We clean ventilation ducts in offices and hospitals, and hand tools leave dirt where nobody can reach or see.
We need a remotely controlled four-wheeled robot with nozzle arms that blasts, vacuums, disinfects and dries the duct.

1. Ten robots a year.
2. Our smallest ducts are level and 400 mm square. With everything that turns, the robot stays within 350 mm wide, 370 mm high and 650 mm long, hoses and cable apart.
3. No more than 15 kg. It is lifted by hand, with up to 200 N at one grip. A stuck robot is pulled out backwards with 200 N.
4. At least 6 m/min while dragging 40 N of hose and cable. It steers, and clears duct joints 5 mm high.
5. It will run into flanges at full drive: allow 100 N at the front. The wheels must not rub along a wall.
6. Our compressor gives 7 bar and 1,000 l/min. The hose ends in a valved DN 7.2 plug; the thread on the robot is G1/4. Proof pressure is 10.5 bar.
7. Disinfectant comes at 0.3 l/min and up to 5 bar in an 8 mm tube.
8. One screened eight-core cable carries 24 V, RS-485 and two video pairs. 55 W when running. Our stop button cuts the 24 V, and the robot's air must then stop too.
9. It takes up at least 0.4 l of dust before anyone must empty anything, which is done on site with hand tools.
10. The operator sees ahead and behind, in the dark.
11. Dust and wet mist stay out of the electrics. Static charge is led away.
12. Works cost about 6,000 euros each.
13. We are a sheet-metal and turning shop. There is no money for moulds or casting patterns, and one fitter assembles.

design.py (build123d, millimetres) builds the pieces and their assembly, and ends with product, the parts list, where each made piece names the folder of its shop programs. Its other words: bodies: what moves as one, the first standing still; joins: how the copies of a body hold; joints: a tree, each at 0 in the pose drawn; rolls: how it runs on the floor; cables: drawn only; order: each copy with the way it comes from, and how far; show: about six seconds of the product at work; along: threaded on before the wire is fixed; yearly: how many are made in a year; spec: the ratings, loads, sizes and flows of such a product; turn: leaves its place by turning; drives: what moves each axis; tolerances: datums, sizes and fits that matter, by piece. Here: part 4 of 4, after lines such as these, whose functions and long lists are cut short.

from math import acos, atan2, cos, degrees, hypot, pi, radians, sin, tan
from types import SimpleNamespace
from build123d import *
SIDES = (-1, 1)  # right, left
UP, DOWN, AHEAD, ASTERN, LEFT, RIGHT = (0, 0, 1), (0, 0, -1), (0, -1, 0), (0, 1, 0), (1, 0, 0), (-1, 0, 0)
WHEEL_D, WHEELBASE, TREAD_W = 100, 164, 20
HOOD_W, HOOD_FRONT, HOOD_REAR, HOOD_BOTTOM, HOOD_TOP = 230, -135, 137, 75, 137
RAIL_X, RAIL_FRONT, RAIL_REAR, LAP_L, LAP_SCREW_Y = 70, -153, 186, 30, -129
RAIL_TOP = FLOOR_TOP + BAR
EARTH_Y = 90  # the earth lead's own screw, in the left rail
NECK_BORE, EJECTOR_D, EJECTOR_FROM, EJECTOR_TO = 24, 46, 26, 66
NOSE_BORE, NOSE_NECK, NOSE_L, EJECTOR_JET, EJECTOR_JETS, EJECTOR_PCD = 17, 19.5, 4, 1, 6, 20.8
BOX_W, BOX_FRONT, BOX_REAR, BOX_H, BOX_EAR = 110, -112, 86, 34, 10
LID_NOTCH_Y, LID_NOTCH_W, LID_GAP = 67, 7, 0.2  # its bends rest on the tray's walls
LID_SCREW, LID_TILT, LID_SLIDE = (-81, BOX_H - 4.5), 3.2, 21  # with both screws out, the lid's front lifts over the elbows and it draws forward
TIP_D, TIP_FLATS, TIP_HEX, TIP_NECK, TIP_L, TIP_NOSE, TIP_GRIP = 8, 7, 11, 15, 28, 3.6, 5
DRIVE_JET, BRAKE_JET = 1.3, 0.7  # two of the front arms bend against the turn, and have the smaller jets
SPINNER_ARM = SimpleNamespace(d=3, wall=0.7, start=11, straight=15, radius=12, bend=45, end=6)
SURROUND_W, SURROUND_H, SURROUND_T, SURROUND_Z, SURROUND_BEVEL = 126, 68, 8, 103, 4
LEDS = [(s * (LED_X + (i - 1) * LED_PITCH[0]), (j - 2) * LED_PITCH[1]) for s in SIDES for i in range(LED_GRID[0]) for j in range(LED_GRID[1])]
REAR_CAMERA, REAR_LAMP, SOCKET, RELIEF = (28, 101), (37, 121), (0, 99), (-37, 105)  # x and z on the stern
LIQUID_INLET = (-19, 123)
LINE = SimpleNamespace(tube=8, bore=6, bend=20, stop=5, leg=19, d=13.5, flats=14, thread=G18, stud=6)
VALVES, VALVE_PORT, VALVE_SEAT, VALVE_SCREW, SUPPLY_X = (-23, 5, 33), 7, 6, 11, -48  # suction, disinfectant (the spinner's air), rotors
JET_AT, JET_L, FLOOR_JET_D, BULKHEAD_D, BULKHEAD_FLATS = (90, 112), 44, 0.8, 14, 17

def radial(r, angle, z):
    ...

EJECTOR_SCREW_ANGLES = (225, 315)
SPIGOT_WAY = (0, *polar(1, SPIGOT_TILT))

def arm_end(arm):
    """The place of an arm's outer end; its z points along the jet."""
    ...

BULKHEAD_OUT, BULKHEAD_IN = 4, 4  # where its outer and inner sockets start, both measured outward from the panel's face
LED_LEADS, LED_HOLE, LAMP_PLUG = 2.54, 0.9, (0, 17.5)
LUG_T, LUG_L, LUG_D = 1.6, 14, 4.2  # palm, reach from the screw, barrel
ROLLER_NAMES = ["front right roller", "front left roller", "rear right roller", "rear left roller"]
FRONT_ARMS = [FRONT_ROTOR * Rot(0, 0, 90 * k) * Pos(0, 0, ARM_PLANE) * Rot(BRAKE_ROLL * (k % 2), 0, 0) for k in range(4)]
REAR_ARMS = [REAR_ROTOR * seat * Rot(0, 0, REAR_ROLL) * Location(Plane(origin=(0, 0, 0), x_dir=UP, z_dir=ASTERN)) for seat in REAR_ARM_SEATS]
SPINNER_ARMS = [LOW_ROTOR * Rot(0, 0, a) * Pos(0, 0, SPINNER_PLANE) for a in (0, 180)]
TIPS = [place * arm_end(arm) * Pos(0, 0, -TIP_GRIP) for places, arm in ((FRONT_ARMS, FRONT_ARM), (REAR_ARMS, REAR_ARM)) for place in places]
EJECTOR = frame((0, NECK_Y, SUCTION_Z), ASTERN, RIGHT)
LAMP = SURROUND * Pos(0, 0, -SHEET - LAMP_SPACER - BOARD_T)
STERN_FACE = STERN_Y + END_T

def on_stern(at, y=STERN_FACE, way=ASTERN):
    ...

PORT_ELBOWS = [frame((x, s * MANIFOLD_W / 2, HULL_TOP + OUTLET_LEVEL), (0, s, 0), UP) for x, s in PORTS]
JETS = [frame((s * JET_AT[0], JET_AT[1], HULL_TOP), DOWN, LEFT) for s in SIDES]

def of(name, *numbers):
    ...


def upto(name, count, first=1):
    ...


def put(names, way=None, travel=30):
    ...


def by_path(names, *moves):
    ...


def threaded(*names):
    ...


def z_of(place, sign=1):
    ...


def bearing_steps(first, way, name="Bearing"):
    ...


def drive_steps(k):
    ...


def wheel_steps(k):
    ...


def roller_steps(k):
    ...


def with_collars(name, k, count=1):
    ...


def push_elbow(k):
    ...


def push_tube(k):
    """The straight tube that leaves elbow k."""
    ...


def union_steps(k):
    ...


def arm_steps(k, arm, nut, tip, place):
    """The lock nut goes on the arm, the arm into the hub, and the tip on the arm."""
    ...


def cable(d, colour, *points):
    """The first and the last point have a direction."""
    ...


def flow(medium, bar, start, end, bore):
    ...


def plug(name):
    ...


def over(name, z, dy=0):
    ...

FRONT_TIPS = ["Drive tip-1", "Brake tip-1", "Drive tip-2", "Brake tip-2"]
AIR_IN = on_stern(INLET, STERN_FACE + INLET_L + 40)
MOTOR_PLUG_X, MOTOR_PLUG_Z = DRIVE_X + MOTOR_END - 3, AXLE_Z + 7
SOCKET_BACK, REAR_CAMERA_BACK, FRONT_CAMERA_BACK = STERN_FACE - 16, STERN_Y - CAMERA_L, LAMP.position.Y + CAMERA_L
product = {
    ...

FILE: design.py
    # Supply: 24 V, 2.3 A (3.6 A at stall) from the operator's case, through its key switch, its latching stop button and the tether, to the socket and the board's 5 A fuse.
    #   The socket's pins: 24 V, ground, RS-485 A and B, two video pairs. The tether's screen earths the frame, and through it the antistatic hoses and bag.
    #   The tether's angled plug points down to the left. Tether and liquid line drop ahead of the crossbar, which takes their pull, and leave under it, taped to the air hose, 40 below the rear tips.
    #   The stop button takes the 24 V away: the motors and the case's disinfectant pump stop, the valves close, and the case's dump valve vents the air hose.
    #   The board opens the valves of rotors and spinner only while the case's button is held, and shuts them once its signal has been missing for 0.2 s. The key comes out of its switch only at off.
    #   Each cable holds both leads, and is tied to the tube beside it; the ties and the cables' plugs aren't drawn
    #   The motors' cables lie in loops in the hull, so each is plugged with its cartridge out of the tube. Those of the front camera and lamp lie in loops too, and are plugged with the hood 110 up.
    # 24 V: each motor has its own DRV8871 bridge, limited to 0.66 A, which is 3 N m; four MOSFETs switch the three valves (0.17 A each) and the lamps (0.17 A).
    # 12 V, 0.2 A, from a converter on the board: both cameras, on JST PH plugs that fit none of the 24 V sockets (XH and VH); their video pairs run straight to the socket.
    # 5 V, 0.1 A, from a second converter: the microcontroller, the RS-485 transceiver and the four Hall encoders, whose wires lie in the motors' cables.
    "cables": [
        *[cable(3, "grey", plug(f"front {name}"), over(f"front {name}", 99, 3), (s * 27, -42, 97), (s * 27, -36, 70), (s * 29, -31, 44), (s * 36, -12, 35), (s * 49, -18, 34), (s * 47, -44, 38), (s * 22, -55, 50), (s * 5, -63, 56),
                (s * 2, -75, MOTOR_PLUG_Z), ((s * MOTOR_PLUG_X, -WHEELBASE / 2, MOTOR_PLUG_Z), (s, 0, 0))) for s, name in zip(SIDES, ("right", "left"))],
        *[cable(3, "grey", plug(f"rear {name}"), over(f"rear {name}", 98, 2), (s * 4 - 2, -43, 95), (s * 3 - 2, -36, 70), (s * 14, -31, 46), (s * 21, -10, 40), (s * 23, 30, 37), (s * 35, 48, 33), (s * 50, 34, 33), (s * 43, 12, 35),
                (s * 32, 26, 42), (s * 20, 52, 50), (s * 5, 63, 56), (s * 2, 75, MOTOR_PLUG_Z), ((s * MOTOR_PLUG_X, WHEELBASE / 2, MOTOR_PLUG_Z), (s, 0, 0))) for s, name in zip(SIDES, ("right", "left"))],
        cable(4, "red", plug("supply"), over("supply", 110, 2), (-41, -40, 119), (-39, -18, 116), (-39, 20, 103), (-35, 60, 98), (-14, 88, 96), ((SOCKET[0] - 2, SOCKET_BACK, SOCKET[1] - 2), ASTERN)),
        cable(2.5, "violet", plug("bus"), over("bus", 97, 2), (53, -42, 98), (54, -10, 97), (54, 30, 95), (51, 60, 94), (24, 80, 95), (6, 94, 96), ((SOCKET[0] + 2.5, SOCKET_BACK, SOCKET[1] - 2), ASTERN)),
        cable(3, "green", ((SOCKET[0] + 5, SOCKET_BACK, SOCKET[1] - 3), AHEAD), (14, 97, 92), (36, EARTH_Y, 90), ((RAIL_X - LUG_L, EARTH_Y, RAIL_TOP + LUG_D / 2), LEFT)),
        *[cable(2, "black", plug(name), over(name, 99, 4), (x - 9, -70, 101), (x - gap, -40, 101), ((x - 5, -7.5, 101), ASTERN)) for name, x, gap in zip(("suction", "disinfectant", "rotors"), VALVES, (11, 6, 12))],
        cable(2, "white", plug("front lamp"), over("front lamp", 106, 2), (-29, -80, 118), (-25, -34, 122), (-18, -22, 122), (-11, -34, 122), (-7, -80, 122), (-2, -108, 121), ((LAMP_PLUG[0], LAMP.position.Y, SURROUND_Z + LAMP_PLUG[1]), AHEAD)),
        cable(2, "white", plug("rear lamp"), over("rear lamp", 104, 1), (-39, -88, 120), (-33, -55, 128), (-15, 0, 129), (10, 66, 131), (32, 96, 124), ((REAR_LAMP[0], STERN_FACE - 9, REAR_LAMP[1]), ASTERN)),
        cable(2, "black", plug("front camera"), over("front camera", 104, 3), (32, -74, 119), (30, -32, 123), (22, -20, 123), (15, -32, 123), (13, -70, 118), (7, -94, 106), ((5, FRONT_CAMERA_BACK, SURROUND_Z), AHEAD)),
        cable(2, "black", plug("rear camera"), over("rear camera", 98, 4), (56, -72, 99), (59, -30, 97), (59, 30, 93), (56, 64, 90), (40, 84, 98), ((REAR_CAMERA[0] + 4, REAR_CAMERA_BACK, REAR_CAMERA[1]), ASTERN)),
        cable(2, "yellow", ((-4, FRONT_CAMERA_BACK, SURROUND_Z + 6), ASTERN), (0, -82, 116), (3, -20, 121), (20, 2, 123), (46, 18, 124), (42, 40, 122), (26, 50, 112), (20, 72, 102), (6, 92, 102), ((SOCKET[0] + 2, SOCKET_BACK, SOCKET[1] + 3), ASTERN)),
        cable(2, "yellow", ((REAR_CAMERA[0] - 5, REAR_CAMERA_BACK, REAR_CAMERA[1] + 7), AHEAD), (19, 98, 108), (6, 96, 107), ((SOCKET[0] - 2, SOCKET_BACK, SOCKET[1] + 3), ASTERN)),
    ],
    "order": [
        put("Hull-1"), put("Bow plate-1", AHEAD), put("Stern plate-1", ASTERN), put("Keel tube-1", AHEAD, 290), put("Inlet pipe-1", AHEAD),
        put(of("Axle tube", 1, 2), RIGHT), put(of("Axle tube", 3, 4), LEFT), put(upto("Nut bar", 2), UP),
        put("Drain valve-1", DOWN, 8), put(with_collars("Supply fitting", 1), UP), put("Air coupling-1", ASTERN),
        *[step for k in range(1, 5) for step in drive_steps(k)],
        {"group": "floor", "steps": [
            put("Manifold-1"), put("Gallery plug-1", RIGHT), put("Orifice plug-1", UP), put("Check valve-1", ASTERN), *[put(with_collars("Stud elbow", k), z_of(place)) for k, place in enumerate(PORT_ELBOWS, 1)], put(with_collars("Supply fitting", 2), UP),
            put(upto("Solenoid valve", 3), UP), put(upto("Valve screw", 6), UP, 50), put("Floor plate-1", UP, 60), put(upto("Manifold screw", 4), UP),
            *[put(with_collars("Jet bulkhead", k, 2), DOWN) for k in (1, 2)], put(of("Bulkhead nut", 1, 2), UP), put(upto("Standoff", 4), UP), put("Control board-1", UP), put(upto("Board screw", 4, 5), UP), put("Tube seal-4", UP)]},
        put("@floor", UP, 100), put(upto("Floor jet", 2), DOWN, LINE.leg), put(upto("Rail", 2), AHEAD, 350), put(upto("Rail screw", 6), UP),
        put("Camera-2", AHEAD), put("Camera ring-1", ASTERN), put("Rear lamp-1", ASTERN), put("Lamp nut-1", AHEAD), put("Tether socket-1", ASTERN), put("Socket nut-1", AHEAD),
        put("Relief vent-1", ASTERN), put("Vent nut-1", AHEAD), put("Earth lug-1", UP), put("Earth screw-1", UP),
        put(["Right guide arm-1", "Left guide arm-1"], UP), put(upto("Lap screw", 2), UP), put("Crossbar-1", ASTERN), put(upto("Crossbar screw", 2), ASTERN),
        put(upto("Arm plate", 2), DOWN, 1), put(upto("Rear guide arm", 2), UP), put(upto("Rear arm screw", 4), UP), *[step for k in range(1, 5) for step in roller_steps(k)],
        *threaded("Supply tube", "Ejector feed", "Jet feed"), by_path(with_collars("Tee", 1, 3), (0, LINE.leg - 1, 0), (0, 0, 40)), put(with_collars("Liquid bulkhead", 1, 2), ASTERN), put("Bulkhead nut-3", AHEAD, LINE.leg),
        *threaded("Liquid tube", "Right jet tube", "Left jet tube", "Spinner feed", "Front rotor feed", "Rear rotor feed"),
        {"group": "lamp", "steps": [put("Lamp board-1"), put(upto("LED", len(LEDS)), AHEAD), put("Camera-1", ASTERN), put("Lens hood-1", AHEAD), put("Camera plate-1", AHEAD), put(upto("Board screw", 4), ASTERN)]},
        {"group": "surround", "steps": [put("Camera surround-1"), put("Camera window-1", ASTERN)]},
        {"group": "hood", "steps": [put("Hood-1"), put(upto("Hood bar", 2), DOWN), put(upto("Clinch nut", 6), DOWN), put("Front gasket-1", DOWN), put("Stern gasket-1", ASTERN), put(upto("Tube seal", 3), DOWN), put(upto("Hood gasket", 2), DOWN), put(upto("Hood spacer", 6), DOWN),
                                    put("@surround", AHEAD), put(upto("Lamp spacer", 4), ASTERN), put("@lamp", ASTERN), put(upto("Lamp screw", 4), ASTERN)]},
        put("@hood", UP, 110), put(upto("Hood screw", 6), DOWN, 15),  # a rod in each of the three upright tubes leads it through the roof
        {"group": "rear union", "steps": [*union_steps(2), put("Rear saddle-1", DOWN), put(of("Union screw", 3, 4), DOWN), put("Rear hub-1", ASTERN), put("Hub plug-1", ASTERN),  # a key holds the shaft through the cap's open port
                                          put(with_collars("Stud elbow", 8), AHEAD), put("Rear union tube-1", LEFT, LINE.leg), put(with_collars("Elbow", 7, 2), LEFT, LINE.leg)]},
        put("@rear union", UP, 50), put(of("Saddle screw", 3, 4), UP), *[step for k in (1, 2, 3) for step in arm_steps(k, "Rear arm", "Rear arm nut", (f"Drive tip-{2 + k}", TIPS[3 + k]), REAR_ARMS[k - 1])],
        {"group": "filter box", "steps": [put("Filter tray-1"), put("Lid nut-1", LEFT, 10), put("Lid nut-2", RIGHT, 10), put("Filter end-1", UP, 40), put("Lid stud-1", ASTERN), put("Filter spigot-1", SPIGOT_WAY)]},
        by_path("@filter box", (-5, 0, 0), (0, -36, 0), (0, 0, 60)), put(upto("Tray screw", 4), UP, 40),
        push_elbow(1), push_tube(1), push_elbow(2), push_tube(2), push_elbow(3), push_elbow(4), *threaded("Left link tube"), push_elbow(5),
        {"group": "mouth", "steps": [put("Mouth wall-1"), put("Mouth plate-1", DOWN), put("Mouth plate-2", UP), put("Ejector inlet-1", ASTERN), put("Mesh-1", AHEAD), put("Ejector O-ring-1", ASTERN, 40)]},
        {"group": "ejector", "steps": [put("Ejector body-1"), put("Frame wing-1", RIGHT), put("Frame wing-2", LEFT), by_path(with_collars("Stud elbow", 7), (-LINE.stud - 0.5, 0, 0), (0, 0, 40)), put("@mouth", AHEAD, 50),
                                       *[put(f"Ejector set screw-{k}", z_of(EJECTOR * radial(1, a, 0))) for k, a in enumerate(EJECTOR_SCREW_ANGLES, 1)],
                                       put(upto("Front post", 2), UP), put(of("Post screw", 5, 6), DOWN), put(upto("Arm block", 2), UP)]},
        put("@ejector", AHEAD, 150), put(upto("Wing screw", 2), UP, 40), put(upto("Wing screw nut", 2), DOWN, 15), put(upto("Rear post", 2), UP), put(upto("Rear post screw", 2), DOWN),
        {"group": "spinner", "steps": [put("Spinner housing-1"), put("Spinner seal-1", ASTERN), put("Spinner shaft-1", AHEAD, 40), *bearing_steps(1, AHEAD, "Spinner bearing"), put("Spinner circlip-1", AHEAD),
                                       {"group": "spinner cap", "steps": [put("Spinner cap-1"), put("Spinner O-ring-1", AHEAD)]}, put("@spinner cap", ASTERN), put(with_collars("Stud fitting", 2), ASTERN), put("Spinner head-1", AHEAD),
                                       *[step for k in (1, 2) for step in arm_steps(k, "Spinner arm", "Spinner arm nut", None, SPINNER_ARMS[k - 1])]]},
        {"group": "front union", "steps": [*union_steps(1), put("Front saddle-1", DOWN), put(of("Union screw", 1, 2), DOWN), put(with_collars("Stud fitting", 1), ASTERN), put("Front hub-1", AHEAD)]},
        {"group": "deck", "steps": [put("Deck-1"), put(upto("Hanger washer", 2), UP), put(upto("Hanger screw", 2), UP), put(of("Hanger nut", 1, 2), DOWN), put(of("Hanger nut", 3, 4), DOWN), put("@spinner", DOWN, 15)]},
        put("@deck", AHEAD, 130), put(upto("Post screw", 4), UP), *threaded("Spinner tube"), push_tube(5), push_elbow(6), push_tube(6), put("@front union", AHEAD, 60), put(of("Saddle screw", 1, 2), UP),
        *[step for k in range(1, 5) for step in arm_steps(k, "Front arm", "Arm nut", (FRONT_TIPS[k - 1], TIPS[k - 1]), FRONT_ARMS[k - 1])],
        push_elbow(8), *threaded("Ejector tube", "Front hose", "Rear hose", *upto("Hose clip", 3)),  # tubes and hoses are bent into place, the clips go on with their hoses
        put("Bag net-1", UP, 40), *threaded("Filter bag"),  # the bag goes in last, as it is changed
        {**by_path("Filter lid-1", (0, -LID_SLIDE, 0), (0, 0, 30)), "turn": {"at": [0, BOX_REAR - 4, HOOD_TOP + BOX_H + LID_GAP], "axis": list(RIGHT), "angle": LID_TILT}}, put("Lid screw-1", RIGHT, 10), put("Lid screw-2", LEFT, 10),
        *[step for k in range(1, 5) for step in wheel_steps(k)],
    ],
    "show": [
        {"light": True, "seconds": 0.3},
        {"move": {"roll": 240, "front rotor": -1080, "rear rotor": -1440, **{name: s * 1720 for s, name in zip(2 * SIDES, ROLLER_NAMES)}}, "seconds": 2.2, "steady": True},  # strip and vacuum
        {"move": {"roll": 80, "spinner": -1440, **{name: s * 570 for s, name in zip(2 * SIDES, ROLLER_NAMES)}}, "seconds": 1.5, "steady": True},  # back out and disinfect
        {"move": {"roll": 320, "front rotor": -2160, "rear rotor": -2880, **{name: s * 2290 for s, name in zip(2 * SIDES, ROLLER_NAMES)}}, "seconds": 2.2, "steady": True},  # dry
    ],
    "spec": {
        "grams": 12000,
        "size": [312, 572, 331], "volts": 24, "watts": 55,
        "loads": [{"on": "Crossbar-1", "newtons": 200, "way": list(ASTERN)},  # the recovery cord
                  {"on": "Deck-1", "newtons": 200, "way": list(UP)},  # lifted into the duct
                  *[{"on": name, "newtons": 100, "way": list(ASTERN)} for name in ("Mouth wall-1", "Left guide arm-1")],  # driven against a flange with all its grip
                  {"on": "Rear guide arm-1", "newtons": 100, "way": list(DOWN)},  # leant on
                  *[{"in": name, "bar": 10.5} for name in ("Manifold-1", "Union housing-1", "Ejector body-1")]],  # proof pressure
        "mates": [["Inlet pipe-1", "G1/4"]],
        "flows": [*[flow("air", 7, AIR_IN, place * Pos(0, 0, TIP_L - 1), jet) for place, jet in ((TIPS[0], DRIVE_JET), (TIPS[4], DRIVE_JET))],
                  flow("air", 7, AIR_IN, JETS[0] * Pos(0, 0, BULKHEAD_OUT + LINE.stop + JET_L - 1), FLOOR_JET_D),
                  flow("air", 7, AIR_IN, SPINNER_ARMS[0] * arm_end(SPINNER_ARM) * Pos(0, 0, -1), 1), flow("air", 7, AIR_IN, EJECTOR * Pos(0, 0, EJECTOR_TO + 10), EJECTOR_JET),
                  flow("water", 5, on_stern(LIQUID_INLET) * Pos(0, 0, LINE.leg - 3), SPINNER_ARMS[0] * arm_end(SPINNER_ARM) * Pos(0, 0, -1), 1.2)],
    },
}
